I visited a field-robotics group that studies selective tea plucking on hill plantations. They want a small tracked vehicle with a six-axis robot arm that cuts single shoots and keeps hold of them. They will run it in their own experiments, alter it often and share copies with partner groups, so we would make five a year.

**Getting about**
- The paths leave 750 mm of width, and the row ends allow 1,000 mm of length.
- It climbs and crosses slopes of 20° on soft, wet soil, and drives at 0.9 m/s on the level.
- It travels in a van: at most 1,400 mm high with the arm folded and 130 kg. Anything heavy inside it must stay put at 3 g.

**Picking**
- Bush tops lie 800 to 1,000 mm above the path. The tool must reach 400 mm beyond the machine's side. One side is enough, since it can turn round.
- The grip holds up to 1.6 kg, because they also collect samples.
- One charge should last four hours of trials.

**Surroundings and people**
- It meets mud, dew and the odd shower.
- Students stand beside it. It needs a stop on the machine and one by radio. After a stop, neither the vehicle nor the arm may run away or fall.

**What it must fit**
- Their planning software fixes the arm's geometry: shoulder 64.2 mm out from the first axis and 169.8 mm above the arm's foot, upper arm 305 mm, elbow to wrist 222.6 mm, wrist to tool face 36.3 mm.
- Their depth camera rides with the tool: 90 x 25 x 25 mm, two M3 holes 45 mm apart.

Cost matters moderately: this is a middle-priced research machine that they must be able to repair from stock parts. We are a small prototype workshop. Five a year pay for no dedicated tooling, and one fitter puts the whole machine together.

## Design

## What the slope and the bush ask for

I size the drive at the brief's 130 kg. On 20° the weight pulls back with 130 × 9.81 × sin 20° = 436 N. Rolling in soft soil, taken as a tenth of the weight on the ground, adds 120 N, so the tracks must push with 556 N.

The arm's worst case is full stretch, level, with 1.6 kg in the grip. I estimate the moving masses at 2.4 kg for the upper arm, 1.2 elbow, 1.6 forearm, 0.6 wrist and 0.3 for tool and camera.

## Where the arm stands

| Choice | Taken | Rejected | Why |
|---|---|---|---|
| Arm's foot | 752 mm up, on a stand | On the deck at 335 mm | From the deck the shoulder is at 505 mm. For a shoot at 1,000 mm the level tool then reaches only about 160 mm past the track |
| Track motors | Right-angle gearboxes | Motors in line with the sprockets | Two gearboxes of 80 mm with 148 mm motors need 456 mm across; the hull has 332 mm inside |
| Wrist bend motor | Behind the elbow | At the wrist | Moving 0.37 kg forward by 336 mm adds 1.2 N m at the shoulder and, on a 20° slope, 0.4 N m at J1, which has none to spare |
| Arm's electronics | Cabinet on the deck | Inside the hull | The hull holds battery and gearmotors, and students need a door, not a deck to unscrew |

The first axis stands 84 mm left of the middle, which favours the left side. A level tool there reaches 456 mm past the track at 800 mm height, and more at 1,000 mm.

## Tracks that keep their tension

Hull and tracks make 2 × 262 + 148 = 672 mm. Each sprocket has 11 teeth at 60 mm pitch, a pitch radius of 105 mm. The gearmotors give 32 N m steadily, so two tracks push with 2 × 32 / 0.105 = 609 N. At 550°/s they run at 1.0 m/s.

Each side has five road wheels. The first and last are fixed, because the track turns round them and its pull would lift a sprung wheel. The three between hang on swing arms. A spring of 90 N, 57 mm from the pivot, holds each wheel down until the ground pushes up with about 73 N. One stud stops the arm both ways, after 18° of bump and at ride height.

The idler slides 64 mm back, so that the track's 20 mm lugs lift over the wheels, and 12 mm forward for wear. The sprocket is split, and its outer half goes on after the track.

The hull floor clears the ground by 108 mm, but the side frames' legs come down to 47 mm beside the tracks. That is the price of carrying the end wheels on a plain plate.

## Torque at each joint

| Axis | Needed, N m | Steady / peak, N m | Drive |
|---|---|---|---|
| J1 turn | about 12, stretched across a 20° slope | 12 / 14 | 10:1 gearbox, 4:1 belt |
| J2 shoulder | about 28 | 40 / 50 | 50:1 gearbox rated for 40 N m, direct |
| J3 elbow | about 9 | 15 / 17 | 50:1 gearbox, 1:1 belt |
| J4 forearm roll | 2.5 | 2.7 / 3.1 | 14:1 gearbox, 2.8:1 belt |
| J5 wrist bend | 2.5 | 2.7 / 3.5 | Self-locking lead screw and belt |
| J6 tool roll | 0.3 | 1.8 / 2.1 | 19:1 gearbox, direct |

The load itself gives the shoulder 15.7 N × 0.678 m = 10.6 N m; the links give the rest. A planetary gearbox rated for 25 N m would be 3 N m short of the sum, so J2 has one rated for 40 N m steady, in the same 60 mm size. The 12 N m in hand would carry another 1.8 kg at the grip, more than the brakes and gripper drive that the arm still needs will weigh. J1 has no margin and needs a stronger motor, gearbox and belt, hung under the stand's top because the J2 motor sweeps only 15 mm above the present one. It has to be sized with that added weight, and J4 and J5, with under a tenth in hand, checked again.

J1 and J2 turn in opposed pairs of taper bearings, which take tilt without play. J3 has a taper bearing against a needle thrust bearing. The forearm shaft runs in two needle bearings.

At J5 the belt pulls with about 2.5 / 0.0129 = 194 N, to one side of the lead screw. Two 5 mm rods with two ball bushes each keep the carrier from tilting. But handbooks rate a 9.5 mm XL belt for only about 50 N. J5 and J4, whose belt pulls with 2.5 / 0.0226 = 111 N, need stronger belts with pulleys to match. J3's 5M belt, at 9 / 0.0239 = 377 N, has to be checked against its maker's rating.

With a lead of 8 mm the wrist could drive the screw backward. Ours has 2 mm: its thread climbs at 5.2°, and greased brass on steel slides only from about 6°. That is close, so it has to be tested with the tracks shaking it. The driver is set to 0.8 A, so that the fine screw doesn't pull the belt harder than 3.5 N m at the wrist asks.

## Holding and cutting a shoot

One servo turns one finger, and gear teeth turn the other. Sponge pads hold the shoot while a blade meets an anvil below them. The servo's steady 1 N m is shared by two fingers, so on a sample thick enough to keep the blade off its anvil the pads press with 1 / (2 × 0.056) = 8.9 N. A 1.6 kg sample then needs a friction coefficient of 0.88. At the servo's stall torque 0.32 is enough, but the servo can't stall for long. A small worm gearmotor with a hand release must take its place, so that the fingers keep their squeeze without current; its torque follows from the pads' measured friction.

## Pieces for five machines a year

| Family | Material | Process | What it asks of the shape |
|---|---|---|---|
| Hull, deck | Aluminium 5052 | Laser, fold, weld | One folded tub between flat sides |
| Side frames, swing arms, sliders | Steel S355 | Laser | Flat outlines; bosses and lugs welded on |
| Axles, studs | Steel C45 | Turned from 22 mm hexagon | The bar's flats take the spanner |
| Wheels, sprocket halves | Aluminium 6061 | Turned or milled | Plain discs and pegs |
| Stand | Steel S235, 5 mm | Laser, fold, weld | Two equal halves |
| Cabinet | Steel DC01, 1.2 and 2 mm | Laser, fold, weld | Folded pans |
| Arm plates and housings | Aluminium 6061 | Milled, turned | Few set-ups, open pockets |
| J2 and J3 spindles | Aluminium 7075 | Turned | Bearing seats in line |
| Forearm shaft, wrist post | Steel 16MnCr5 | Turned, hardened, ground | Needles run on them directly |
| Covers, tool body, fingers | PETG | Printed | A flat face for the bed |

Motors, gearboxes, belts, pulleys, bearings, switches and drivers are stock items, the pulleys bored to our drawing, which keeps repairs simple.

## Power, stopping and cables

A 48 V, 20 Ah battery sits low in the hull under a hatch. The stop button and the radio's relay lie in series. The handset is the one sold with the receiver, with two sticks and a latching stop switch. A stop takes the enable off the tracks, whose spring brakes fall in, and brings the arm to rest under power. After 0.5 s the contactor opens, and a relay shorts the windings of J1, J2 and J3 and takes the current off the brakes of J2 and J3.

Shorted, J2 would hold back only about 26 N m, less than the 28 N m of the full load at full stretch. J2 and J3 therefore have spring-applied brakes behind their motors. They hold 1 × 50 = 50 N m at the shoulder and 0.3 × 50 = 15 N m at the elbow, which needs 9. J5 has no room for a brake; its screw locks instead. All three have to be tested with the full load.

J1, J4 and J6 have no brakes. On a slope the arm can swing round J1, whose shorted motor only slows it. The forearm and the tool can roll, and the gripper loses its power too, so the grip slackens. Each of these three motors also needs a brake that falls in when the contactor opens and holds the full load. To make room for theirs, J4's motor must sit further out and J6's must be shorter; J1's belongs to its stronger drive.

When parked, the upper arm lies on a rest. In a shower the arm parks there, and a hood of coated cloth from the box goes over it. The hood isn't in the model's parts list and has to be ordered separately.

Two looms run from cabinet to arm, one for motor phases and one for signals, with differently coded plugs. Loops across the joints let them turn.

## Putting it together

The fitter welds the hull, then adds side frames, gearmotors, wheels and tracks, and closes the deck. Cabinet and stand follow. The arm goes up from its base as bench-built units, each bearing pair set before the next link hides it. Battery and power parts go in last through the hatch, and come out the same way with the robot complete.

## Check against the brief

| Target | Verdict |
|---|---|
| Width 750, length 1,000 mm | Met: 672 and about 880, over the isolator's knob |
| Folded height 1,400 mm | Met: about 1,220 |
| 130 kg | Estimated at 100; to be weighed |
| 20° slope | Straight push not shown: 609 N against 556 leaves under a tenth, with the soil's drag assumed and the tracks' own friction left out. Both have to be measured; if they take up the rest, the gearmotors must be stronger. Turning on the slope, grip, brakes and tipping to be tested |
| 0.9 m/s | Met: 1.0 |
| Reach 400 mm past the side | Met on the left: 456 at the worst height |
| 1.6 kg in the grip | J2 bears it steadily at full stretch: 40 N m against 28. Missed by the belts of J4 and J5, and on a 20° slope, where J1 has no margin. The grip needs its worm drive; J3's belt to be checked, pad friction to be tested |
| Cutting stems | To be tested: about 9 N steady at the blade |
| Four hours | To be tested: 960 Wh allows 240 W on average |
| 3 g in the van | Not shown: the battery pulls up with 7.5 × 3 × 9.81 = 221 N, and the bending of its strap and the strap's feet has to be worked out. Sideways loads and the converters' rail clips to be tested; the arm must be tied down |
| Shower | Hull and cabinet to be tested. Missed by the arm at work, whose joints have no seals; it needs a cover with slack for all six. The hood serves only the parked arm |
| Stops on the machine and by radio | Button and radio receiver fitted, handset in the box; the radio's range to be tested |
| Safe after a stop | Tracks, shoulder, elbow and wrist bend to be tested. Missed by the arm: J1, J4 and J6 have no brakes and the grip slackens |
| Repair from stock parts | Met for drives, bearings and bought electronics; the controller board and the other made pieces come from us. Tracks of this size and lug form have to be found in a supplier's stock, since five machines a year pay for no mould |
| Arm geometry, camera | Met: drawn at 64.2, 169.8, 305, 222.6 and 36.3 mm; two M3 screws 45 mm apart hold the camera |
| Cost | Open: not costed. Parts and hours have to be priced, and the group asked for its budget |

The stand's 5 mm top will also let the tool dip under load. The camera moves with the tool and can correct for this, but the dip has to be measured.

The model that follows doesn't yet have the brakes of J1, J4 and J6, the moved J4 motor and shorter J6 motor that make room for them, the worm-driven gripper, the stronger J1 drive, the stronger belts of J4 and J5 or the working arm's cover. We can't release the robot to the group before all of them are in and tested: students stand beside it, it meets showers, and the brakes add weight to joints that have no strength to spare.

design.py (build123d, millimetres) builds the pieces and their assembly, and ends with product, the parts list, where each made piece names the folder of its shop programs. Its other words: bodies: what moves as one, the first standing still; joins: how the copies of a body hold; joints: a tree, each at 0 in the pose drawn; stops: copies that meet at the end of a range; couples: gears, screws, belts and cables; rolls: how it runs on the floor; springs: their two ends; cables: drawn only; order: each copy with the way it comes from, and how far; show: about six seconds of the product at work; along: threaded on before the wire is fixed; bends: pressed aside as the other moves; yearly: how many are made in a year; spec: the ratings, loads, sizes and flows of such a product; drives: what moves each axis; tools: tool points with their payload. Part 1 of 6:

FILE: design.py
"""Tea-picking robot: a tracked chassis with a control cabinet, a stand, a six-axis stepper arm and a plucking tool."""

import functools
import math
from typing import NamedTuple

from build123d import *


# ---------------------------------------------------------------- standards

UP, DOWN, EAST, WEST, NORTH, SOUTH = (0, 0, 1), (0, 0, -1), (1, 0, 0), (-1, 0, 0), (0, 1, 0), (0, -1, 0)
RISING, HANGING = (Align.CENTER, Align.CENTER, Align.MIN), (Align.CENTER, Align.CENTER, Align.MAX)
CAP, BUTTON, SUNK, HEX, GRUB, TAPPING = "ISO4762", "ISO7380", "ISO10642", "ISO4017", "ISO4026", "TAPPING"
PITCH = {2: 0.4, 2.5: 0.45, 3: 0.5, 4: 0.7, 5: 0.8, 6: 1, 8: 1.25, 10: 1.5, 12: 1.75}
CLEAR = {2: 2.4, 2.2: 2.4, 2.5: 2.9, 2.9: 3.4, 3: 3.4, 4: 4.5, 5: 5.5, 6: 6.6, 8: 9, 10: 11, 12: 12.5}
HEADS = {  # across, high, key
    CAP: {2: (3.8, 2, 1.5), 2.5: (4.5, 2.5, 2), 3: (5.5, 3, 2.5), 4: (7, 4, 3), 5: (8.5, 5, 4), 6: (10, 6, 5), 8: (13, 8, 6)},
    BUTTON: {3: (5.7, 1.65, 2), 4: (7.6, 2.2, 2.5), 5: (9.5, 2.75, 3), 6: (10.5, 3.3, 4)},
    SUNK: {3: (6.72, 1.86, 2), 4: (8.96, 2.48, 2.5), 5: (11.2, 3.1, 3), 6: (13.44, 3.72, 4)},
    HEX: {8: (13, 5.3, 0), 10: (16, 6.4, 0)},
    GRUB: {3: (3, 0, 1.5), 4: (4, 0, 2), 5: (5, 0, 2.5)},
    TAPPING: {2.2: (4, 1.6, 1.5), 2.9: (5.5, 2.4, 2)},
}
NUTS = {"ISO4032 M8": (8, 13, 6.8), "ISO4035 M12": (12, 18, 6)}
LOCK_NUTS = {4: (7, 3.2, 5), 10: (16, 8.4, 11.4), 12: (18, 10.8, 14.4)}  # ISO 10511: across flats, thread, height with the nylon collar
CLINCH_NUTS = {4: (5.4, 7.9, 2), 6: (8.7, 11, 4)}  # self-clinching: shank, body, height
FOAM_T, FOAM_FITTED = 3, 2  # gaskets and pads are squeezed by a third
EAR, EAR_T = 11, 2.5  # the two fixing ears of a bought electrical unit
LEAD_IN = 0.5  # chamfer on seats, spigots and shaft ends
EDGE_BREAK = 0.3  # on the cut edges of sheet that a hand meets
SLIP = 0.04  # off a spigot or shaft that slides into its bore
TIGHT = 0.03  # on a turned pin that is pressed in
GRIP, BALL_GRIP = 0.03, 0.015  # off a bore that a dowel or a roller bearing is pressed into; off a ball bearing's seat
JOURNAL = 0.02  # on a journal that a bearing's inner ring is pressed on
KEY_PLAY, RACE_PLAY = 0.3, 0.01  # over a key; off a journal that needles or an inner ring slide onto
PILOT_H = 3  # depth of a locating recess
PRELOAD_GAP, CONE_PLAY = 0.5, 0.02  # left at a spindle's end, so that its screws draw on the bearings; off the journal of the cone that they set


class Screws(NamedTuple):
    """A set of like screws. places: under each head, z outward, in frame; grip: from there to where the thread bites."""

    name: str
    kind: str
    d: float
    length: float
    grip: float
    places: list
    frame: Location = Location()
    body: str = "chassis"


class Taper(NamedTuple):
    name: str
    bore: float
    outer: float
    width: float
    cup: float
    cone: float
    roller: float
    rollers: int
    angle: float
    grams: tuple


class Belt(NamedTuple):
    """Tooth form: pitch, width, back and land from the pitch line, tooth depth, and half widths at its root and tip."""

    name: str
    pitch: float
    width: float
    back: float
    land: float
    depth: float
    root: float
    tip: float


class Motor(NamedTuple):
    """A stepper with gearbox and encoder; its face lies on z = 0 and its shaft points to +z. Its length takes in its brake, if it has one."""

    name: str
    frame: float
    length: float
    gear_d: float
    gear_l: float
    pilot: float
    shaft: float
    reach: float
    screw: float
    circle: float
    grams: tuple
    lead: float  # the side that its sockets face
    end_tap: tuple = ()  # thread and depth of a hole in the shaft's end


def polar(r, angle, x=0, y=0):
    return x + r * math.cos(math.radians(angle)), y + r * math.sin(math.radians(angle))


def ring(d, count, z, start=45, x=0, y=0):
    return [(*polar(d / 2, start + 360 * k / count, x, y), z) for k in range(count)]


def corners(dx, dy, z, x=0, y=0):
    return [(x + i * dx / 2, y + j * dy / 2, z) for i in (-1, 1) for j in (-1, 1)]


def across(size):
    return -size / 2, size / 2


def facing(way, points):
    return [Location(Plane(p, z_dir=way)) for p in points]


def ears(size):
    return [Pos(0, j * (size[1] + EAR) / 2, EAR_T) for j in (-1, 1)]


def solve(f, low, high):
    """Where the rising function f is nought."""
    for _ in range(50):
        mid = (low + high) / 2
        low, high = (mid, high) if f(mid) < 0 else (low, mid)
    return low


def legs(wheels):
    """A band taut round wheels (x, y, r), listed anticlockwise: for each, the angle where it lands, the angle that it wraps, and the run that follows."""
    pairs = list(zip(wheels, wheels[1:] + wheels[:1]))
    leaves = [math.atan2(v - y, u - x) - math.acos((r - s) / math.hypot(u - x, v - y)) for (x, y, r), (u, v, s) in pairs]
    runs = [math.sqrt((u - x) ** 2 + (v - y) ** 2 - (r - s) ** 2) for (x, y, r), (u, v, s) in pairs]
    return [(leaves[k - 1], (leaves[k] - leaves[k - 1]) % math.tau, runs[k]) for k in range(len(wheels))]


def band_length(wheels):
    return sum(r * wrap + run for (_, _, r), (_, wrap, run) in zip(wheels, legs(wheels)))


def on_band(wheels, s, out=0):
    """The point s along the band and out from it, and the angle of its outward normal."""
    s %= band_length(wheels)
    for (x, y, r), (lands, wrap, run) in zip(wheels, legs(wheels)):
        if s <= r * wrap + run + 1e-9:
            a, ahead = lands + min(s / r, wrap), max(s - r * wrap, 0)
            return x + (r + out) * math.cos(a) - ahead * math.sin(a), y + (r + out) * math.sin(a) + ahead * math.cos(a), math.degrees(a)
        s -= r * wrap + run


def belt_wheels(belt, first, second, teeth):
    """Pitch circles of two pulleys, the first at the origin and the second along +x, for a belt of so many teeth."""
    r1, r2 = (n * belt.pitch / math.tau for n in (first, second))
    return [(0, 0, r1), (solve(lambda c: band_length([(0, 0, r1), (c, 0, r2)]) - teeth * belt.pitch, r1 + r2, 500), 0, r2)]


def mesh_angle(belt, wheels, k):
    """The angle of a belt tooth on pulley k."""
    before = sum(r * wrap + run for (_, _, r), (_, wrap, run) in list(zip(wheels, legs(wheels)))[:k])
    return on_band(wheels, math.ceil(before / belt.pitch) * belt.pitch)[2]


XL = Belt("XL", 5.08, 9.5, 0.78, 0.25, 1.27, 1.28, 0.69)
HTD = Belt("HTD 5M", 5, 15, 1.17, 0.57, 2.06, 1.5, 0.9)
SWITCH_L, SWITCH_H, SWITCH_T, SWITCH_FOOT, SWITCH_HOLES, SWITCH_TIP = 19.8, 10.2, 6.4, -2.9, 9.5, (9.4, 11.5)  # lever microswitch, from between its holes
LONG_TIP = 13.5  # the same switch with a long lever
LEVER_PUSH = 3  # how far a striker presses the lever at the end of its joint's range, of a full swing of 3.8


def switch_screws(joint, place, frame, body):
    return Screws(f"{joint} switch screw", CAP, 2, 10, SWITCH_T, [place * Pos(i * SWITCH_HOLES / 2, 0, SWITCH_T) for i in (-1, 1)], frame, body)


OTHER_SIDE = Pos(0, 0, SWITCH_T) * Rot(0, 180, 0)  # a switch turned over on the same holes


def switch_at(r, angle, striker):
    """A switch that lies along a radius; a striker of that diameter, coming anticlockwise on r, meets its lever at angle."""
    return Rot(0, 0, angle + 180) * Pos(-r - SWITCH_TIP[0] + 1, -SWITCH_TIP[1] - striker / 2 + LEVER_PUSH)


# ---------------------------------------------------------------- hull

HULL_W, DECK_Z, KNEE_Z, FLOOR_Z = 340, 335, 257, 108
HULL_L, FLOOR_L = 840, 700
TUB_T, SIDE_T, WALL_T, RIM_T, DECK_T, TUB_R = 3, 4, 3, 8, 5, 4
INSIDE_W, INSIDE_L, FLOOR_TOP = HULL_W - 2 * SIDE_T, HULL_L - 2 * TUB_T, FLOOR_Z + TUB_T
RIM_W, RIM_TOP = 24, DECK_Z - DECK_T - FOAM_FITTED
HATCH_Y, DECK_PLAY, PRY_SLOT = 125, 0.5, (24, 5)  # ahead of the cabinet the deck is a hatch over battery, fuses and controller
WALL_YS, GROMMET, GROMMETS = (-104, HATCH_Y - RIM_W), (15, 20, 25, 2), [(-55, 256), (55, 256), (75, 295)]  # cross walls; grommet: bore, hole, flange, its thickness
LID_X, LID_END, LID_MID, GASKET_STOP = (INSIDE_W - RIM_W) / 2, (INSIDE_L - RIM_W) / 2, 55, (5.3, 10, FOAM_FITTED)  # a stop under each screw sets the gasket's squeeze


def lid_screws(name, along, ends):
    return Screws(name, BUTTON, 5, 16, DECK_T + FOAM_FITTED, facing(UP, [(i * x, y, DECK_Z) for i in (-1, 1) for x, ys in ((LID_X, along), (LID_MID, ends)) for y in ys]))


DECK_SCREWS = lid_screws("Deck screw", (-390, -300, -112, HATCH_Y - RIM_W / 2), (-LID_END, HATCH_Y - RIM_W / 2))
HATCH_SCREWS = lid_screws("Hatch screw", (HATCH_Y + RIM_W / 2, 265, 390), (HATCH_Y + RIM_W / 2, LID_END))
DECK_PLUG = Pos(-7, -330, DECK_Z)
SCUPPER_W, SCUPPER_YS = 12, (-404, HATCH_Y, 404)  # notches in the sides, which empty the gutter round the deck
DRAIN_D, DRAIN_X, DRAIN_YS = 5, 155, (-335, 10, 335)  # two holes in the floor of each bay

BATTERY, BATTERY_Y = (220, 160, 170), 252  # 48 V 20 Ah
TRAY_T, TRAY_SIZE, STRAP_T, STRAP_W, STRAP_FOOT = 8, (280, 182), 2, 40, 26
STRAP_H = BATTERY[2] + FOAM_FITTED - TRAY_T
STRAP_SCREWS = Screws("Strap screw", BUTTON, 6, 8, STRAP_T, facing(UP, [(i * (BATTERY[0] / 2 + 19), BATTERY_Y, FLOOR_TOP + TRAY_T + STRAP_T) for i in (-1, 1)]))
FUSE_BLOCK, FRONT_Z = (44, 70, 32), 292
POWER = {"controller": (0, 180, (90, 150, 38)), "contactor": (123, 185, (66, 46, 46)), "fuses": (0, 294, FUSE_BLOCK), "receiver": (-123, 185, (30, 40, 18))}  # on the front cross wall: x, z, and height, width, depth
POWER_AT = {name: Location(Plane((x, WALL_YS[1] + WALL_T, z), x_dir=UP, z_dir=NORTH)) for name, (x, z, _) in POWER.items()}
POWER_SCREWS = Screws("Power part screw", BUTTON, 4, 8, EAR_T + WALL_T, [POWER_AT[name] * p for name in POWER for p in ears(POWER[name][2])])
MAIN_FUSES_AT = Location(Plane((0, INSIDE_L / 2, FRONT_Z), x_dir=UP, z_dir=SOUTH))
FUSE_SCREWS = Screws("Fuse block screw", BUTTON, 4, 12, TUB_T + EAR_T, [MAIN_FUSES_AT * p * Pos(0, 0, -EAR_T - TUB_T) * Rot(180, 0, 0) for p in ears(FUSE_BLOCK)])
ISOLATOR_AT, CHARGE_AT, AERIAL_AT = facing(NORTH, [(x, HULL_L / 2, FRONT_Z) for x in (90, -90, -135)])

# Panel parts: thread, then the steps (diameter, height) outside the panel, of the socket and of its plug
ARM_CONNECTOR = (28, [(36, 4), (32, 26)], [(42, 32), (24, 10), (19, 28)])
CABINET_CONNECTOR = (24, [(36, 14), (26, 6)], [(28, 28), (17, 22)])
DECK_CONNECTOR = (28, [(40, 4), (36, 24)], [(30, 16), (24, 16), (18, 10), (13, 18)])  # the last step is its bend guard
CHARGE_SOCKET = (20, [(28, 3), (24, 14)], [])
ISOLATOR = (22, [(46, 12), (34, 16)], [])
AERIAL = (12, [(30, 12)], [])
STOP_BUTTON = (22, [(29.5, 11), (20, 9), (40, 19)], [])
START_BUTTON = (22, [(29.5, 11)], [])
GLAND = (20, [(26, 4), (24, 16)], [])
PANEL_NUT_H, PANEL_BACK, BUTTON_BACK, PANEL_PLAY = 4, 16, 47, 0.4

# ---------------------------------------------------------------- tracks and running gear

SIDES = {"left": -1, "right": 1}
TRACK_X, TRACK_W, TRACK_PITCH, CORD, TREAD_H = 262, 148, 60, 4, 9  # CORD: half the carcass
TRACK_LINKS = 34
BAR_W, BAR_TAPER, PAD_SIZE, KNOB_SIZE, KNOB_X, KNOB_ANGLE = 12, 9, (27, 21), (32, 10), 48, 48
LUG_W, LUG_H, LUG_ROOT, LUG_TIP = 22, 20, 32, 9  # drive lugs; their flanks lean 27 degrees, so that they roll into mesh
SPROCKET_Y, SPROCKET_Z, SPROCKET_TEETH, BAR_ANGLE = -312, 222, 11, 179  # BAR_ANGLE: where one tread bar lies on the sprocket
SPROCKET_R = SPROCKET_TEETH * TRACK_PITCH / math.tau
SPROCKET_W, PEG_H, PEG_D, PEG_R, SPROCKET_HUB, SPROCKET_WEB, SPROCKET_RIM = 29, 13, 28, 96, 50, 7, 10  # one half; its pegs bear at the lugs' roots
SPROCKET_HOLES, SPROCKET_HOLE_D, SPROCKET_HOLE_R = 6, 30, 48
WHEEL_D, WHEEL_W, WHEEL_GAP, WHEEL_HUB, WHEEL_BORE, WHEEL_HOLES = 100, 60, 28, 50, 27, (6, 15, 37)  # holes: count, diameter, radius
IDLER_D, IDLER_Z, IDLER_HOLES = 150, 248, (6, 32, 49)
WHEEL_YS = [-281 + 135 * k for k in range(5)]
CORNER_YS, SPRUNG_YS = (WHEEL_YS[0], WHEEL_YS[-1]), WHEEL_YS[1:-1]  # the wheels that the track turns round are fixed, so that its pull can't slacken it
WHEEL_Z = TREAD_H + 2 * CORD + WHEEL_D / 2


def track_wheels(idler_y):
    return [(SPROCKET_Y, SPROCKET_Z, SPROCKET_R), *[(y, WHEEL_Z, WHEEL_D / 2 + CORD) for y in CORNER_YS], (idler_y, IDLER_Z, IDLER_D / 2 + CORD)]


IDLER_Y = solve(lambda y: band_length(track_wheels(y)) - TRACK_LINKS * TRACK_PITCH, 300, 400)
WHEEL_BEARING, DRIVE_BEARING, SCREW_BEARING = (15, 20.4, 32, 9), (25, 32, 47, 12), (8, 10.6, 16, 5)  # 6002, 6005, 688: bore, inner ring, outside, width
CIRCLIPS = {15: (14.3, 1, 19.4), 25: (23.9, 1.2, 30.5)}  # DIN 471: groove, thickness, outside
FRAME_T, FRAME_X = 8, HULL_W / 2  # side frame
FRAME_OUT, WHEEL_IN = FRAME_X + FRAME_T, TRACK_X - WHEEL_W / 2
ARM_X, ARM_T, ARM_DROP, ARM_LEVER, ARM_W, ARM_BOSS, ARM_SWING = 200, 12, 70, 60, 30, 48, 18  # swing arm
PIVOTS = [(y + ARM_DROP, WHEEL_Z + ARM_DROP) for y in SPRUNG_YS]
BUSH_BORE, BUSH_D, BUSH_L, BUSH_FLANGE, BUSH_T, BUSH_LEAD = 15, 17, 12, 23, 1, 0.6  # flanged composite bush
PIVOT_D, PIVOT_SHIM = BUSH_BORE - 0.03, (BUSH_BORE, 21, 1)  # f7; shim ring DIN 988
BOSS_XS, BOSS_D, BOSS_COLLAR, BOSS_PLAY, BUSH_XS = (185, 230), 32, 36, 0.3, (190, 222)  # the arm's welded boss, and the seats of its two bushes' flanges
STUB_FLATS, STUB_NECK, STUB_THREAD, STUB_NUT, STUB_END = 22, 20, 12, 17, 3  # axles and studs, of hexagon bar for the spanner that holds them
PIVOT_SEAL, PIVOT_CAP = (STUB_NECK, 26, 4), (22, 1.5)  # a lip seal on the stud's neck and a cap of the same size shut the boss; cap: its hollow and its floor
POST_D, POST_GROOVE, POST_PIN, POST_PIN_L, POST_L = 12, (8, 3), 8, 7, 16  # spring post; groove: diameter and width
SPRING_X, SPRING_D, SPRING_WIRE, SPRING_COILS, SPRING_PULL = (FRAME_OUT + ARM_X) / 2, 18, 2.5, 26, 22  # SPRING_PULL: stretch as fitted
ANCHOR = (-105, 95)  # fixed end of the spring, from the pivot
HOOK_OUT = (POST_GROOVE[0] + SPRING_WIRE) / 2  # each hook bears on the far side of its post's groove
SPRING_L = math.dist(ANCHOR, (0, ARM_LEVER)) + 2 * HOOK_OUT  # between the middles of the hooks' wire
BUMP = polar((ARM_W + PIVOT_D) / 2, 135 - ARM_SWING, *polar(50, 225 - ARM_SWING))  # from the pivot to a second stud, the arm's bump stop
REBOUND_W = 16  # a horn on the arm comes down on the same stud, so that the spring stays taut over a ditch
REBOUND = polar((REBOUND_W + PIVOT_D) / 2, 90, *BUMP)
STOPS = [(y + BUMP[0], z + BUMP[1]) for y, z in PIVOTS]
SLIDER_L, SLIDER_H, SLIDER_T, SLIDER_BOLTS, IDLER_NUT_ROOM = 132, 84, 12, ((-12, 26), (-40, -26)), 24  # its two bolts, from the axle
IDLER_TRAVEL = (-64, 12)  # back, the track's lugs lift over idler and corner wheels; forward, it takes up wear
LUG_SIZE, LUG_GAP, TENSION_X, TENSION_L = (18, 24, 12), 1 - IDLER_TRAVEL[0], FRAME_OUT + 8, 100  # tension lug, and the bolt that pushes the slider to the end of its slots
LUG_Y = IDLER_Y - SLIDER_L / 2 - LUG_GAP - LUG_SIZE[2] / 2
DRIVE_D, DRIVE_COLLAR, DRIVE_KEY, DRIVE_IN = 25, 30, (8, 7, 4, 50), 98  # key: width, height, depth in the shaft, length
HOUSING_FLANGE, HOUSING_FLANGE_T, HOUSING_D, HOUSING_SPIGOT, HOUSING_OUT, HOUSING_CIRCLE = 100, 10, 62, 56, 230, 80
DRIVE_BEARING_XS, SEAL_X, SEAL_W = (180, 208), 222, 7
GEARBOX, GEARBOX_L, GEAR_OUTPUT_D, TRACK_MOTOR_D, TRACK_MOTOR_L = 96, 80, 40, 84, 148
GEAR_WHEEL = (66, 34, 48)  # inside the gearbox: diameter, and its faces below the flange


def side(s, y, z, out):
    """A place out from the middle on side s, with z pointing outward and x forward."""
    return Location(Plane((s * out, y, z), x_dir=NORTH, z_dir=(s, 0, 0)))


def flat(s, out, t, y=0, z=0):
    """The place of a plate t thick that is drawn in side view."""
    return Location(Plane((out if s > 0 else -out - t, y, z), x_dir=NORTH, z_dir=EAST))


def both(place):
    return [p for s in SIDES.values() for p in place(s)]


DRIVE_SPOTS = [p[:2] for p in ring(HOUSING_CIRCLE, 4, 0, 45, SPROCKET_Y, SPROCKET_Z)]
SLIDER_SPOTS = [(IDLER_Y + y, IDLER_Z + z) for y, z in SLIDER_BOLTS]
DRIVE_SCREWS = Screws("Drive housing screw", CAP, 8, 35, HOUSING_FLANGE_T + FRAME_T + SIDE_T, both(lambda s: [side(s, y, z, FRAME_OUT + HOUSING_FLANGE_T) for y, z in DRIVE_SPOTS]))
SLIDER_SCREWS = Screws("Slider bolt", HEX, 10, 40, SLIDER_T + FRAME_T + SIDE_T + 2, both(lambda s: [side(s, y, z, FRAME_OUT + SLIDER_T + 2) for y, z in SLIDER_SPOTS]))
TENSION_SCREWS = Screws("Tension bolt", HEX, 8, TENSION_L, TENSION_L - LUG_GAP - LUG_SIZE[2], both(lambda s: facing(SOUTH, [(s * TENSION_X, IDLER_Y - SLIDER_L / 2 - TENSION_L, IDLER_Z)])))
SPROCKET_WASHER = (10.5, 40, 4)
SPROCKET_SCREWS = Screws("Sprocket bolt", HEX, 10, 25, SPROCKET_WASHER[2] + 1, both(lambda s: [side(s, SPROCKET_Y, SPROCKET_Z, TRACK_X + SPROCKET_W + SPROCKET_WASHER[2])]))

# ---------------------------------------------------------------- stand and cabinet

STAND_W, STAND_D, STAND_TOP, STAND_Y, STAND_T, STAND_R, STAND_FOOT = 314, 150, 752, -200, 5, 6, 50
FOOT_RAIL_X, FOOT_RAIL_W, FOOT_RAIL_T, FOOT_RAIL_YS = 128, 40, 12, (-392, -122)  # a bar under each foot runs back along the deck
STAND_FLOOR = DECK_Z + FOOT_RAIL_T
STAND_SCREWS = Screws("Stand screw", CAP, 6, 30, STAND_T + FOOT_RAIL_T + DECK_T, facing(UP, corners(2 * FOOT_RAIL_X, 100, STAND_FLOOR + STAND_T, 0, STAND_Y)))
FOOT_RAIL_SCREWS = Screws("Foot rail screw", CAP, 6, 25, FOOT_RAIL_T + DECK_T, facing(UP, [(i * FOOT_RAIL_X, FOOT_RAIL_YS[0] + FOOT_RAIL_W / 2, STAND_FLOOR) for i in (-1, 1)]))

CABINET_W, CABINET_H, CABINET_Z, CABINET_BACK = 416, 296, 493, -95
BACK_PANEL, BACK_CORNER, BACK_LAP = (400, 280), 10, 8  # the back is a sheet of its own, lapped over the body's rim
CABINET_D, DOOR_D, CABINET_T, CABINET_R, MOUTH_T, MOUTH = 165, 22, 1.2, 1.5, 2, (380, 264)
CABINET = Location(Plane((0, CABINET_BACK, CABINET_Z), x_dir=WEST, z_dir=NORTH))  # seen from the door: x right, y up, z toward the door
CABINET_LIFT = CABINET_Z - CABINET_H / 2 - DECK_Z
DOOR_GAP, LIP_W, LIP_T, COLLAR_IN = 2, 9, 2, 1  # a collar round the mouth carries a flat lip; behind the lip, rain runs off in a gutter
DOOR_FOAM_T, DOOR_FOAM_FITTED, DOOR_FOAM_OVER = 5, 3.5, 3  # the gasket in the door overhangs the lip on both sides
DOOR_Z = CABINET_D + DOOR_GAP + DOOR_D
LIP_Z = DOOR_Z - CABINET_T - DOOR_FOAM_FITTED - LIP_T
STIFFENER, STIFFENER_X, STIFFENER_HOLES = (30, CABINET_D - 6, 4), 120, 95  # two bars on the cabinet's floor
STIFFENERS = [Location(Plane((i * STIFFENER_X, CABINET_T - CABINET_H / 2, CABINET_D / 2), x_dir=EAST, z_dir=NORTH)) for i in (-1, 1)]
CABINET_SCREWS = Screws("Cabinet screw", CAP, 6, 25, STIFFENER[2] + CABINET_T + CABINET_LIFT + DECK_T, [p * Pos(0, j * STIFFENER_HOLES / 2, STIFFENER[2]) for p in STIFFENERS for j in (-1, 1)], CABINET)
CABINET_PLUGS = facing(NORTH, [(x, CABINET_H / 2, 45) for x in (-38, -104)])
CABINET_GLAND = facing(NORTH, [(75, CABINET_H / 2, 105)])[0]
BLANKS, BLANK_HOLE, BLANK_HEAD, BLANK_DEEP = facing(DOWN, corners(348, 244, -CABINET_T)), 12, (15.5, 1.5), 8  # plugs in the back's four wall-fixing holes
PLATE_SIZE, PLATE_T, PLATE_GAP, PLATE_HOLES = (340, 258), 4, 15, (280, 240)  # mounting plate
PLATE_Z = PLATE_GAP + PLATE_T
BACK_SCREWS = Screws("Cabinet back screw", BUTTON, 5, 8, CABINET_T, facing(DOWN, corners(*PLATE_HOLES, -CABINET_T)), CABINET)
PLATE_SCREWS = Screws("Mounting plate screw", BUTTON, 5, 10, PLATE_T, facing(UP, corners(*PLATE_HOLES, PLATE_Z)), CABINET)
# Units on the mounting plate: width, height, depth; each has an ear above and below
LARGE_DRIVER, SMALL_DRIVER, COMPUTER, TERMINALS, RELAY = (34, 100, 76), (22, 70, 55), (104, 80, 48), (24, 64, 22), (22, 64, 60)
LARGE_DRIVERS, SMALL_DRIVERS = [Pos(x, 46, PLATE_Z) for x in (128, 84, 40)], [Pos(x, 46, PLATE_Z) for x in (2, -26, -54)]
COMPUTER_AT, TERMINALS_AT, RELAY_AT, STOP_RELAY_AT = [Pos(x, -68, PLATE_Z) for x in (-52, -130, -156, 157)]
RAIL_AT, RAIL_L, RAIL_W, RAIL_H, RAIL_T = Pos(-120, 42, PLATE_Z), 96, 35, 7.5, 1  # top-hat rail EN 60715
CONVERTER_24, CONVERTER_12, CONVERTER_XS = (40, 125, 110), (40, 90, 55), (21, -21)
UNIT_SCREWS = Screws("Unit screw", BUTTON, 4, 8, EAR_T, [p * ear for size, ps in ((LARGE_DRIVER, LARGE_DRIVERS), (SMALL_DRIVER, SMALL_DRIVERS), (COMPUTER, [COMPUTER_AT]), (TERMINALS, [TERMINALS_AT]), (RELAY, [RELAY_AT, STOP_RELAY_AT])) for p in ps for ear in ears(size)], CABINET)
RAIL_SCREWS = Screws("Rail screw", BUTTON, 4, 6, RAIL_T, [RAIL_AT * Pos(i * 36, 0, RAIL_T) for i in (-1, 1)], CABINET)
BOARD_SIZE, BOARD_T, BOARD_CORNER, BOARD_HOLES, BOARD_GAP = (130, 90), 1.6, 3, (120, 80), 8
BOARD_PORTS, STEP_PORTS = {"supply": (44, -36), "fan": (58, 0), "loom": (-58, 13), "run": (-44, -38), "halt": (-32, -38), "USB": (-34.5, -16)}, [(50 - 20 * k, 38) for k in range(6)]
USB_UP, USB_PLUG_L = 5.5, 26  # the socket's axis over the board; the plug's lane is free out to the board's edge
BOARD_AT = Pos(78, -70, PLATE_Z + BOARD_GAP)
BOARD_SCREWS = Screws("Board screw", BUTTON, 3, 6, BOARD_T, [BOARD_AT * p for p in facing(UP, corners(*BOARD_HOLES, BOARD_T))], CABINET)
BOARD_POSTS = Screws("Board standoff", CAP, 3, 6, 0, [BOARD_AT * p for p in facing(UP, corners(*BOARD_HOLES, -BOARD_GAP))], CABINET)
FAN_SIZE, FAN_T, FAN_HOLES, AIR_HOLE = 80, 25, 71.5, 76
FILTER, FILTER_ROOM, LOUVRE, LOUVRE_PITCH, LOUVRES = (100, 100, 18), 10, (62, 4), 8, 7  # louvred housing, the depth that its mat lies in, and a slot
FILTERS = [Pos(i * 85, -i * 66, DOOR_Z) for i in (1, -1)]  # on the door, away from the tracks' spray: air comes in low and leaves high
FAN_AT = FILTERS[0] * Pos(0, 0, -CABINET_T) * Rot(180, 0, 0)
FAN_SCREWS = Screws("Fan screw", BUTTON, 4, 35, FAN_T + CABINET_T, [FILTERS[0] * p for p in facing(DOWN, corners(FAN_HOLES, FAN_HOLES, -CABINET_T - FAN_T))], CABINET, "door")
FILTER_SCREWS = Screws("Filter screw", BUTTON, 4, 10, CABINET_T, [FILTERS[1] * p for p in facing(DOWN, corners(FAN_HOLES, FAN_HOLES, -CABINET_T))], CABINET, "door")
HINGE_L, HINGE_W, HINGE_T, HINGE_PIN, HINGE_YS = 40, 18, 1.1, 2.5, (-90, 90)
KNUCKLE_D, KNUCKLE_L, KNUCKLE_PLAY = 4.6, 14, 0.2  # the door's knuckle lies between two fixed ones, so that it can't be lifted off
HINGE_AT = (CABINET_W / 2 + KNUCKLE_D / 2, CABINET_D - 0.5)
LOCK_AT, LOCK_D, LOCK_FLAT, LOCK_CAM, CAM_RAMP = Pos(28 - MOUTH[0] / 2, 0, DOOR_Z), 19, 16, (35, 16, 3), 2.2
LOCK_GRIP = DOOR_D + DOOR_GAP + MOUTH_T
CAM_SCREW = Screws("Lock cam screw", BUTTON, 4, 8, LOCK_CAM[2], [LOCK_AT * Pos(0, 0, -LOCK_GRIP - LOCK_CAM[2]) * Rot(180, 0, 0)], CABINET, "lock")
STOP_AT, START_AT = [Pos(x, 95, DOOR_Z) for x in (150, 95)]  # in the door's top corner, in reach from beside the track


SHOULDER_OUT, SHOULDER_UP, UPPER_L, FORE_L, FLANGE_Z = 64.2, 169.8, 305, 222.6, 36.3
UPPER_ANGLE, FORE_ANGLE = 46, 6  # above level; the tool is level
J1_RANGE, J2_RANGE, J3_RANGE, J4_RANGE, J6_RANGE = (-170, 170), (-2, 131), (-127, 14), (-165, 165), (-150, 150)
J5_RANGE = (-105 - FORE_ANGLE, 105 - FORE_ANGLE)
BASE = Pos(-84, STAND_Y, STAND_TOP)  # z along J1, x toward the connector box
SHOULDER = BASE * Pos(-SHOULDER_OUT, 0, SHOULDER_UP) * Rot(90, 0, 0)  # z along J2 toward the upper arm, y up
UPPER = SHOULDER * Rot(0, 0, UPPER_ANGLE)  # x along the upper arm
ELBOW = UPPER * Pos(UPPER_L, 0, 0) * Rot(0, 0, -UPPER_ANGLE - FORE_ANGLE)  # z along J3
FORE = ELBOW * Rot(0, -90, 0)  # z along J4, x along J3, y up
HAND = FORE * Pos(0, 0, FORE_L) * Rot(FORE_ANGLE, 0, 0)  # z along J6, x along J5

J1_MOTOR = Motor("NEMA 17 stepper 24 V 1.7 A 0.44 N m with 10:1 planetary gearbox and encoder", 42, 39, 42, 37, 22, 8, 30, 4, 32, (290, 280, 16, 20), 0)
J2_MOTOR = Motor("NEMA 23 stepper 24 V 2.8 A 1.25 N m with 50:1 planetary gearbox rated for 40 N m steady, spring brake 24 V 1 N m and encoder", 57, 96, 60, 62, 40, 14, 35, 0, 0, (950, 1100, 16, 62), 0)
J3_MOTOR = J1_MOTOR._replace(name="NEMA 17 stepper 24 V 1.7 A 0.44 N m with 50:1 planetary gearbox, spring brake 24 V 0.3 N m and encoder", length=72, gear_l=48, grams=(370, 480, 16, 20), lead=180)
J4_MOTOR = Motor("NEMA 11 stepper 24 V 0.67 A 0.095 N m with 14:1 planetary gearbox and encoder", 28, 45, 28, 30, 12, 6, 26, 3, 21, (100, 150, 16, 11), 180)
J5_MOTOR = Motor("NEMA 17 lead screw stepper 24 V 2 A 0.59 N m with encoder, Tr8 x 2", 42, 48, 0, 0, 22, 8, 225, 3, 31 * math.sqrt(2), (0, 370, 16, 81), 90)
J6_MOTOR = Motor("NEMA 14 stepper 24 V 1 A 0.14 N m with 19:1 planetary gearbox and encoder", 35, 32, 36, 36, 18, 6, 33, 3, 27, (170, 140, 16, 12), 90, (3, 9))
MOTOR_KEYS = {8: (3, 1.2, 16), 14: (5, 2, 20)}  # by shaft: width, height above it, length
ENCODER_W, ENCODER_L, MOTOR_PILOT_H, SHAFT_FLAT, LEAD_SOCKET = 28, 14, 2, 0.5, (6, 12, 4)
J1_BEARING, J2_BEARING = Taper("32009", 45, 75, 20, 15.5, 20, 7.2, 22, 14.574, (110, 230)), Taper("30206", 30, 62, 17.25, 14, 16, 7.5, 16, 13.856, (76, 154))
J3_BEARING, J6_BEARING = Taper("30204", 20, 47, 15.25, 12, 14, 6.3, 14, 13.134, (40, 80)), Taper("30203", 17, 40, 13.25, 11, 12, 5.4, 14, 13.134, (25, 50))

# Base and J1
NOSE_R, TAIL_X, TAIL_W, BASE_TRAY_H, BASE_TOP, PRINT_WALL, BASE_BOSS = 72, 172, 104, 18, 30, 3, 20
BASE_SLEEVE = (8.4, 14, BASE_TRAY_H)  # the base bolts clamp through these, not through the printed tray
BOX_L, BOX_W, BOX_H, BOX_R, LID_T, BOX_BOSS = 82, 136, 78, 7, 3, 10
BOX_X = TAIL_X + BOX_L / 2
BOX_PLUGS = facing(EAST, [(TAIL_X + BOX_L, y, 40) for y in (-32, 32)])
LOOM_D, BRANCH_D, FORE_LOOM_D, J2_CABLE_D = 14, 12, 10, 8  # the loom to the upper arm, on to the elbow, on to the wrist; the J2 cable
WRIST_LOOM_D, TOOL_LOOM_D = 8, 6  # across J5; across J6, to camera and servo
LOOM_OUT, J1_LEAD_OUT = (TAIL_X, -46, 42), (TAIL_X, 0, 58)  # leads go in here before their crimped contacts are pushed into the sockets
J2_LEAD_OUT, SWITCH_LEAD_OUT = (TAIL_X, 46, 42), (TAIL_X, BOX_R - BOX_W / 2, 22)
TRUNK_D, TIE_BAND, TIE_HEAD, TIE_TAIL = 11, (4.8, 1.2), (8, 6, 5), 22  # the two looms from the cabinet, and the tie that gathers them below their plugs
TIE_AT = Location(Plane((311, -176, 732), x_dir=(3, -3, -2), z_dir=(-2, 2, -6)))
CLIP_T, CLIP_W, CLIP_REACH = 1.2, 10, 9  # P-clips: band, width, and from the ring to the screw
BASE_CLIP = Pos(90, -49, BASE_TOP)
BASE_CLIP_SCREW = Screws("Conduit clip screw", BUTTON, 4, 10, 2 * CLIP_T, [BASE_CLIP * Pos(0, 0, 2 * CLIP_T)], BASE)
BASE_SCREWS = Screws("Base bolt", CAP, 8, 35, BASE_TRAY_H + STAND_T, facing(DOWN, [(x, j * 47, -STAND_T) for x in (-40, 62) for j in (-1, 1)]), BASE)
BOX_SCREWS = Screws("Box screw", BUTTON, 4, 16, PRINT_WALL + STAND_T, facing(UP, [(BOX_X - 10, j * 45, PRINT_WALL) for j in (-1, 1)]), BASE)
LID_SCREWS = Screws("Box lid screw", TAPPING, 2.9, 9.5, 1.5, facing(UP, corners(BOX_L - 2 * BOX_R, BOX_W - 2 * BOX_R, BOX_H - 1.5, BOX_X)), BASE)
J1_HOUSING_D, J1_HOUSING_TOP, J1_FLAT_X, J1_FLAT_Z = 92, 90, -44.5, 68
J1_CONES, J1_FLANGE_D, J1_PILOT_D, J1_PULLEY_Z = (31, 92), 54, 20, (3, 15)  # backs of the two cones
J1_SHIM = (35, J1_BEARING.bore, PRELOAD_GAP)  # picked so that the bearings have no play when the platform's screws are tight
J1_TEETH = (60, 15, 90)  # wheel, pinion, belt
J1_WHEELS = belt_wheels(XL, *J1_TEETH)
J1_MOTOR_X = J1_WHEELS[1][0]
MOUNT_SIZE, MOUNT_T, MOUNT_SLOTS, MOUNT_SLOT_L, MOUNT_SCREW_PITCH = (54, 66), 5, 53, 44, 32  # slotted motor mount of J1 and J3
J1_BELT_AT, J1_HUB, PULLEY_FACE, PULLEY_FLANGE = Pos(0, 0, sum(J1_PULLEY_Z) / 2), (18, 9), J1_PULLEY_Z[1] - J1_PULLEY_Z[0], (2.2, 1)
J1_PINION_SCREW = Screws("J1 pinion screw", GRUB, 4, 5, 0, facing(NORTH, [(0, J1_MOTOR.shaft / 2 + 5, (PULLEY_FACE + J1_HUB[1]) / 2)]), BASE * J1_BELT_AT * Pos(J1_MOTOR_X, 0), "J1 pinion")
J1_MOTOR_AT = Pos(J1_MOTOR_X, 0, BASE_TOP + MOUNT_T) * Rot(180, 0, 0)
MOUNT_HOLES = Screws("", SUNK, J1_MOTOR.screw, 10, MOUNT_T, facing(UP, ring(J1_MOTOR.circle, 4, MOUNT_T)))
J1_MOTOR_SCREWS = MOUNT_HOLES._replace(name="J1 motor screw", frame=BASE * J1_MOTOR_AT)
J1_MOUNT_SCREWS = Screws("J1 mount screw", BUTTON, 4, 12, MOUNT_T, facing(UP, corners(MOUNT_SCREW_PITCH, MOUNT_SLOTS, BASE_TOP + MOUNT_T, J1_MOTOR_X)), BASE)
J1_HOUSING_SCREWS = Screws("J1 housing screw", SUNK, 4, 16, BASE_TOP - PILOT_H - BASE_TRAY_H, facing(DOWN, ring(83.5, 8, BASE_TRAY_H, 22.5)), BASE)
J1_PULLEY_SCREWS = Screws("J1 pulley screw", SUNK, 6, 20, J1_PULLEY_Z[1] - J1_PULLEY_Z[0], facing(DOWN, ring(38, 4, J1_PULLEY_Z[0])), BASE, "turret")
PLATFORM_R, PLATFORM_FRONT, PLATFORM_BACK, PLATFORM_TOP = 52, -72, 47, 104
PLATFORM_SCREWS = Screws("Platform screw", SUNK, 6, 20, PLATFORM_TOP - J1_CONES[1] - PILOT_H + PRELOAD_GAP, facing(UP, ring(28, 4, PLATFORM_TOP)), BASE, "turret")
TURRET_SCREWS = Screws("Turret screw", SUNK, 6, 20, PLATFORM_TOP - J1_CONES[1], facing(DOWN, [(x, y, J1_CONES[1]) for x, y in ((-62, -11), (-62, -37), (-42, -37))]), BASE, "turret")
SUPPORT_SCREWS = TURRET_SCREWS._replace(name="Motor support screw", places=facing(DOWN, [(x, 44, J1_CONES[1]) for x in (-62, -36)]))
J1_CAM = (8.4, 18, 4)  # a ring under the striker screw reaches down to the lever
J1_STRIKER = Screws("J1 striker screw", CAP, 8, 12, J1_CAM[2], facing(EAST, [(PLATFORM_BACK + J1_CAM[2], 0, J1_CONES[1] + 5.5)]), BASE, "turret")
J1_SWITCH = Location(Plane((J1_FLAT_X, 0, J1_CONES[1] - 0.5 - SWITCH_TIP[1]), x_dir=SOUTH, z_dir=WEST))
J1_SWITCH_SCREWS = switch_screws("J1", J1_SWITCH, BASE, "chassis")

# Shoulder
TURRET_R, TURRET_Z, TURRET_HEEL, FOOT_R = 38, (2, 46), 52, 3
TURRET_BORE = 55  # between the two bearing cups
TURRET_FLOOR, TURRET_TOE = PLATFORM_TOP - SHOULDER_UP, PLATFORM_FRONT + SHOULDER_OUT
SUPPORT_Z, SUPPORT_HEEL, CLAMP_LUG, CLAMP_SLIT = (-50, -38), 42, (26, 49), 4.5
CLAMP_SCREWS = Screws("Clamp screw", CAP, 5, 25, (CLAMP_LUG[0] + CLAMP_SLIT) / 2, facing(EAST, [(CLAMP_LUG[0] / 2, CLAMP_LUG[1] - 6, sum(SUPPORT_Z) / 2)]), SHOULDER, "turret")
J2_CONES, J2_FLANGE_D, J2_PILOT_D, J2_RELIEF = (1, 47), 50, 28, (20, 30)
RING_D, RING_HOLE, RING_T, J2_MOTOR_AT = 42, 15, 6, Pos(0, 0, -8)  # tension ring
RING_SCREWS = Screws("Tension ring screw", SUNK, 3, 12, RING_T + PRELOAD_GAP, facing(DOWN, ring(23.5, 6, J2_CONES[0] - RING_T, 30)), UPPER, "upper arm")
STRIKER_D, J2_STRIKER_R, J2_STRIKER_ANGLE = 3, 29.5, -85
J2_SWITCH = Pos(0, 0, TURRET_Z[1]) * Rot(0, 0, J2_STRIKER_ANGLE + J2_RANGE[0]) * Pos(J2_STRIKER_R + SWITCH_TIP[0] - 1, -SWITCH_TIP[1] - STRIKER_D / 2 + LEVER_PUSH)
J2_PUSH = LEVER_PUSH + J2_STRIKER_R * math.radians(J2_RANGE[0]) + 0.2  # the folded arm holds this lever down
J2_SWITCH_SCREWS = switch_screws("J2", J2_SWITCH, SHOULDER, "turret")
REST_PIN, REST_PIN_AT = (8, 40), (52, -21)  # a dowel in the upper arm, which comes down on the rest before the switch's lever bottoms
REST_W, REST_LEAN, REST_Z, REST_FOOT = 12, 19, (32, 44), (22, 12)  # the leaning post behind the turret, which bears the parked arm
REST_TOP = (Rot(0, 0, UPPER_ANGLE + J2_RANGE[0]) * Pos(*REST_PIN_AT)).position - (0, REST_PIN[0] / 2)
REST_X = REST_TOP.X + (REST_TOP.Y - TURRET_FLOOR) * math.tan(math.radians(REST_LEAN))
REST_SCREWS = TURRET_SCREWS._replace(name="Rest screw", d=4, places=facing(DOWN, [(REST_X - SHOULDER_OUT + x, -sum(REST_Z) / 2, J1_CONES[1]) for x in across(12)]))
TURRET_CLIP = Pos(33, 28, PLATFORM_TOP) * Rot(0, 0, -90)  # holds the J2 cable near the J1 axis, so that its leads pass over the J1 motor
TURRET_CLIP_SCREW = Screws("Turret clip screw", BUTTON, 4, 10, 2 * CLIP_T, [TURRET_CLIP * Pos(0, 0, 2 * CLIP_T)], BASE, "turret")

# Upper arm and J3
UPPER_Z, UPPER_W, UPPER_EYE, UPPER_END, UPPER_CORNER = (58, 70), 74, 33, UPPER_L + 38, 30
COVER_START, COVER_CORNER, SPACER_TOP, COVER_TOP, COVER_CHAMFER, COVER_BOSS = 60, 10, 99, 115, 12, 9
ON_BED = Rot(0, 0, 45)  # spacer and cover lie across the printer's bed
UPPER_SCREWS = Screws("Upper arm screw", SUNK, 4, 20, UPPER_Z[1] - UPPER_Z[0], facing(UP, ring(40, 8, UPPER_Z[1], 22.5)), UPPER, "upper arm")
COVER_XS, LOOM_SHELF, HUB_PLAY = (88, 180, 250), (97, 2), 1.2  # a shelf in the spacer parts the loom from belt and pulleys: where it starts, its thickness
COVER_SCREWS = Screws("Cover screw", CAP, 3, 40, SPACER_TOP + 3 - UPPER_Z[1], facing(UP, [(x, j * 30.5, SPACER_TOP + 3) for x in COVER_XS for j in (-1, 1)]), UPPER, "upper arm")
LOOM_Z, LOOM_SQUEEZE, FENCE_T = SPACER_TOP + BRANCH_D / 2, 0.6, 1.8  # the cover presses the loom on the shelf, and fences the pinion's hub in
SADDLES, SADDLE_SIZE = [(104, -21), (156, -20), (236, -19.5)], (6, 24)
LOOM_IN, LOOM_ON, LOOM_NOTCH = (COVER_START, -18, SPACER_TOP), (294, -UPPER_W / 2, LOOM_Z), (38, BRANCH_D + 1)  # notches at the cover's seam: the loom is laid in with its plugs on
LEAD_HOLES, LEAD_HOLE_D = [(88, 8), (222, 0)], 14  # a motor's plug passes
J3_TEETH = (30, 30, 100)
J3_WHEELS = belt_wheels(HTD, *J3_TEETH)
J3_MOTOR_X = UPPER_L - J3_WHEELS[1][0]
J3_MOTOR_AT = Pos(J3_MOTOR_X, 0, UPPER_Z[1])
J3_MOTOR_SCREWS = MOUNT_HOLES._replace(name="J3 motor screw", frame=UPPER * J3_MOTOR_AT, body="upper arm")
J3_MOUNT_SCREWS = Screws("J3 mount screw", BUTTON, 4, 12, MOUNT_T, facing(UP, corners(MOUNT_SCREW_PITCH, MOUNT_SLOTS, UPPER_Z[1] + MOUNT_T, J3_MOTOR_X)), UPPER, "upper arm")
J3_PULLEY_Z, J3_HUB, J3_FACE = 76, (24, 7), 19  # hubs outward, so that the belt pulls close to the gearbox's bearing
J3_BELT_Z = J3_PULLEY_Z + J3_FACE / 2
J3_PINION_SCREW = Screws("J3 pinion screw", GRUB, 4, 8, 0, facing(NORTH, [(0, J3_MOTOR.shaft / 2 + 8, J3_FACE / 2 + 2.5)]), UPPER * Pos(J3_MOTOR_X, 0, J3_BELT_Z), "J3 pinion")
CUP_D, CUP_Z, CUP_SPIGOT, CUP_SEAT_Z, J3_THRUST = 74, 42, 54, 52, (35, 52, 4)  # AXK 3552 between two washers
CUP_SCREWS = Screws("Bearing cup screw", CAP, 4, 20, UPPER_Z[1] - UPPER_Z[0], facing(UP, ring(64, 4, UPPER_Z[1], 45, UPPER_L)), UPPER, "upper arm")
J3_FLANGE_D, J3_PILOT_D, J3_END_D, J3_KEY, RETAINER_D, J3_WASHER = 68, 20, 12, (4, 4, 2.5, 20), 28, (4.3, 18, 3)
J3_FLANGE_Z, J3_CONE, J3_PULLEY_TOP = CUP_Z - J3_THRUST[2], CUP_SEAT_Z + J3_BEARING.width, J3_PULLEY_Z + J3_HUB[1] + J3_FACE
J3_END_SCREW = Screws("J3 end screw", BUTTON, 4, 16, J3_WASHER[2] + 1, facing(UP, [(0, 0, J3_PULLEY_TOP + J3_WASHER[2])]), ELBOW, "elbow")
J3_STRIKER, J3_STRIKER_L = (35, 22), 40  # on the side of the J4 housing
J3_SWITCH = Pos(UPPER_L, 0, UPPER_Z[0]) * Rot(180, 0, 0) * switch_at(math.hypot(*J3_STRIKER), UPPER_ANGLE + FORE_ANGLE - J3_RANGE[0] - math.degrees(math.atan2(*J3_STRIKER[::-1])), STRIKER_D)
J3_SWITCH_SCREWS = switch_screws("J3", J3_SWITCH, UPPER, "upper arm")

# Elbow and J4
J4_SIZE, J4_CORNER, SHAFT_D, SHAFT_BORE, SHAFT_Z = (50, 54, 78), 3, 25.4, 19, (-85, 59)
SCREW_FLAT = (SHAFT_D / 2 - 0.8, 7)  # a flat across the shaft under each screw clocks its part and holds it endwise: from the axis, length
J4_NEEDLE, J4_THRUST = (SHAFT_D, 31.75, 25.4), (SHAFT_D, 39.7, 3.6)  # B 1616; NTA 1625 between two washers
J4_HALF, J4_END_PLAY = J4_SIZE[2] / 2, 0.05

J3_SPINDLE_SCREWS = Screws("J3 spindle screw", CAP, 4, 16, 8.5, facing(UP, corners(50, 30, J4_SIZE[0] / 2 + 8.5)), ELBOW, "elbow")
J4_TEETH = (28, 10, 38)
J4_WHEELS = belt_wheels(XL, *J4_TEETH)
J4_MOTOR_Y = J4_WHEELS[1][0]
J4_SET_BACK, J4_BOSS = 10, (36, 29)  # the gearbox stands in a cup of its mount, so that the motor ends behind the forearm; the cup's outside and bore
J4_MOTOR_AT = Pos(0, J4_MOTOR_Y, -J4_HALF - J4_SET_BACK) * Rot(180, 0, 0)
J4_MOUNT_Y, J4_MOUNT_Z, J4_BELT_Z, J4_COLLAR_D = -52, -J4_HALF - MOUNT_T, -61, 38
J4_HUB, J4_MOUNT_HOLE, J4_ADJUST = (14, -9), 43, 2
J4_PINION_SCREW = Screws("J4 pinion screw", GRUB, 4, 5, 0, facing(EAST, [(J4_MOTOR.shaft / 2 - SHAFT_FLAT + 5, 0, (J4_HUB[1] - PULLEY_FACE) / 2)]), FORE * Pos(0, J4_MOTOR_Y, J4_BELT_Z), "J4 pinion")
J4_MOUNT_SCREWS = Screws("J4 mount screw", BUTTON, 3, 10, MOUNT_T, facing(DOWN, corners(40, 43, J4_MOUNT_Z)[:3]), FORE, "elbow")
J4_MOTOR_SCREWS = Screws("J4 motor screw", SUNK, 3, 10, MOUNT_T, facing(DOWN, ring(J4_MOTOR.circle, 4, J4_MOUNT_Z - J4_SET_BACK, 45, 0, J4_MOTOR_Y)), FORE, "elbow")
J4_COLLAR_Z, J4_CAM = -50, (4.3, 7, 3)  # the hub's set screw, and its striker screw on a spacer
J4_STRIKER = Screws("J4 hub screw", CAP, 4, 8, J4_CAM[2], facing(NORTH, [(0, J4_COLLAR_D / 2 + J4_CAM[2], J4_COLLAR_Z)]), FORE, "forearm")
J4_SWITCH = Pos(0, 0, J4_MOUNT_Z) * Rot(180, 0, 0) * switch_at(27.3, J4_RANGE[1] - 90, HEADS[CAP][J4_STRIKER.d][0])
J4_SWITCH_SCREWS = switch_screws("J4", J4_SWITCH, FORE, "elbow")
ELBOW_POST, ELBOW_POST_AT, EAR_R = (7, 40, 6), (26, 35), 6  # a standoff on an ear of the mount carries the loom's clip: flats, length, stud
ELBOW_CLIP = Pos(*ELBOW_POST_AT, J4_MOUNT_Z - ELBOW_POST[1]) * Rot(180, 0, 0)
ELBOW_CLIP_SCREW = Screws("Elbow clip screw", BUTTON, 4, 10, 2 * CLIP_T, [ELBOW_CLIP * Pos(0, 0, 2 * CLIP_T)], FORE, "elbow")

# Forearm and J5
J5_MOUNT_W, J5_MOUNT_Z, J5_MOTOR_GRIP = 44, (-89, -68), 16.5
J5_MOTOR_AT = Pos(0, 0, J5_MOUNT_Z[0])
J5_MOTOR_SCREWS = Screws("J5 motor screw", CAP, 3, 20, J5_MOTOR_GRIP, facing(UP, ring(J5_MOTOR.circle, 4, J5_MOUNT_Z[0] + J5_MOTOR_GRIP)), FORE, "forearm")
J5_X, J5_H, J5_Z = (-38, 22), 66, (J4_HALF + J4_THRUST[2], 136)
POCKET_X, POCKET_H, POCKET_Z, POCKET_R, CHANNEL_X, CHANNEL_H = 14, 52, (62, 130), 7.5, -24, 30
PANEL_SIZE, PANEL_Z, PANEL_DEEP = (44, 66), 97, 2.5  # the sunk field on the housing's closed side
SHAFT_SEAT_D = SHAFT_D - RACE_PLAY - GRIP  # the housing is pressed on the shaft, so that it can't rock
SHAFT_SCREWS = Screws("Shaft set screw", GRUB, 5, 8, 0, facing(EAST, [(SCREW_FLAT[0] + 8, 0, z) for z in (-77, 51, J4_COLLAR_Z)]), FORE, "forearm")
J5_TEETH = (16, 16, 80)
J5_WHEELS = belt_wheels(XL, *J5_TEETH)
J5_PITCH_R, IDLER_AT = J5_WHEELS[0][2], FORE_L - J5_WHEELS[1][0]
SCREW_LEAD, NUT_FLANGE, NUT_BARREL, NUT_CIRCLE = 2, (22, 3.5), (10.2, 11.5), 16
ROD_D, ROD_L, ROD_X, ROD_Y = 5, 93, -17.5, 17.5  # the rods slide into reamed holes, and a set screw holds each
RODS = [(ROD_X, j * ROD_Y) for j in (-1, 1)]
LINEAR_BUSH, BUSH_ZS, BOND = (ROD_D, 10, 15), (-27, -8), 0.03  # two LM5UU on each rod take the belt's offset pull: their rear ends, from the carrier's middle; room for retaining compound
ROD_SCREWS = Screws("Rod set screw", GRUB, 3, 8, 0, [p for j in (-1, 1) for p in facing((0, j, 0), [(ROD_X, j * (ROD_Y + (ROD_D - RACE_PLAY) / 2 + 8), (POCKET_Z[1] + J5_Z[1]) / 2)])], FORE, "forearm")
CARRIER_R, CARRIER_T, CARRIER_MID, BARREL_D, BARREL_BACK = 12, 10, 98.5, 13, 23  # a barrel holds each pair of bushes
LANE_Z, LANE_W, LANE_R = (47, POCKET_Z[1]), BARREL_D + 1, 3.5  # the barrels run back past the shaft's seat in two lanes of the pocket
LANE_DEEP = ROD_X + LANE_W / 2 - J5_X[0]
CARRIER_AT = Pos(0, 0, CARRIER_MID + J5_PITCH_R * math.radians(FORE_ANGLE))
BELT_BACK, BELT_TIPS, CLAMP_X = J5_PITCH_R + XL.back, J5_PITCH_R - XL.land - XL.depth, (-37, -25)
RIBS, RIB_GAP, RIB_H = 6, 2.3, 1  # the clamp's ribs stand between the belt's teeth without play; the belt is pushed in from the side
CLAMPED_TOOTH = (FORE_L - CARRIER_AT.position.Z) % XL.pitch
CLAMP_Z = (CLAMPED_TOOTH + RIB_GAP / 2, CLAMPED_TOOTH + RIBS * XL.pitch - RIB_GAP / 2)
BACKING_Y, BACKING_END, LEDGE_Y, LEDGE_Z = (BELT_BACK, 18.5), 31, (-7, 3), (-1, 27)  # the carrier's fork: one prong backs the belt, the other bears the clamp
BACKING_ROOM, LEDGE_GRIP, LEDGE_SCREW_ZS = BACKING_Y[1] + 1, 7, (10, 22)
NUT_SCREWS = Screws("Lead nut screw", BUTTON, 3, 10, NUT_FLANGE[1], facing(DOWN, ring(NUT_CIRCLE, 2, -CARRIER_T / 2 - NUT_FLANGE[1], 0)), FORE * CARRIER_AT, "carrier")
BELT_SCREWS = Screws("Belt clamp screw", CAP, 3, 12, LEDGE_GRIP, facing(SOUTH, [(sum(CLAMP_X) / 2, LEDGE_Y[1] - LEDGE_GRIP, z) for z in LEDGE_SCREW_ZS]), FORE * CARRIER_AT, "carrier")
CARRIER_HOME = CARRIER_MID + J5_PITCH_R * math.radians(J5_RANGE[1] + FORE_ANGLE)
SIDE_PLATE_T, WRIST_R, WRIST_BOSS, J5_NEEDLE, J5_WASHER = 8, 24, 36, (16, 22, 12), (16.1, 30, 1)  # HK1612
SIDE_X = J5_X[0] - SIDE_PLATE_T
SIDE_SCREWS = Screws("Side plate screw", SUNK, 4, 16, SIDE_PLATE_T, facing(WEST, [(SIDE_X, j * 27.5, z) for z in (48, 131) for j in (-1, 1)]), FORE, "forearm")
IDLER_PIN, IDLER_PLAY, IDLER_SLOT = (8, CHANNEL_X - J5_X[0] - 0.2), 0.2, 3  # the idler runs between the pin's foot and the floor of the belt's channel
IDLER_FOOT = (22, 5)  # it slides in a pocket of the side plate; one screw draws the belt tight, the other clamps
IDLER_SCREW = Screws("Idler screw", BUTTON, 4, 12, SIDE_PLATE_T - IDLER_FOOT[1], facing(WEST, [(SIDE_X, 0, IDLER_AT)]), FORE, "forearm")
DRAW_SCREW = Screws("Idler draw screw", BUTTON, 3, 12, IDLER_AT - IDLER_FOOT[0] / 2 - J5_Z[0], facing(DOWN, [(J5_X[0] - IDLER_FOOT[1] / 2, 0, J5_Z[0])]), FORE, "forearm")
J5_IDLER_AT = FORE * Location(Plane((J5_X[0], 0, IDLER_AT), x_dir=DOWN, z_dir=EAST))
GUARD_Z, GUARD_H, GUARD_X = (J5_Z[1] + 0.5, 182), 52, -21.5
GUARD_SCREWS = Screws("Side cover screw", TAPPING, 2.9, 16, SIDE_PLATE_T, facing(WEST, [(SIDE_X, j * 21, 160) for j in (-1, 1)]), FORE, "forearm")
FORE_CLIP, SWITCH_LEAD_Z = Location(Plane((8, J5_H / 2, 114), x_dir=DOWN, z_dir=NORTH)) * Rot(0, 0, 180), 177
FORE_CLIP_SCREW = Screws("Cable clip screw", BUTTON, 4, 8, 2 * CLIP_T, [FORE_CLIP * Pos(0, 0, 2 * CLIP_T)], FORE, "forearm")
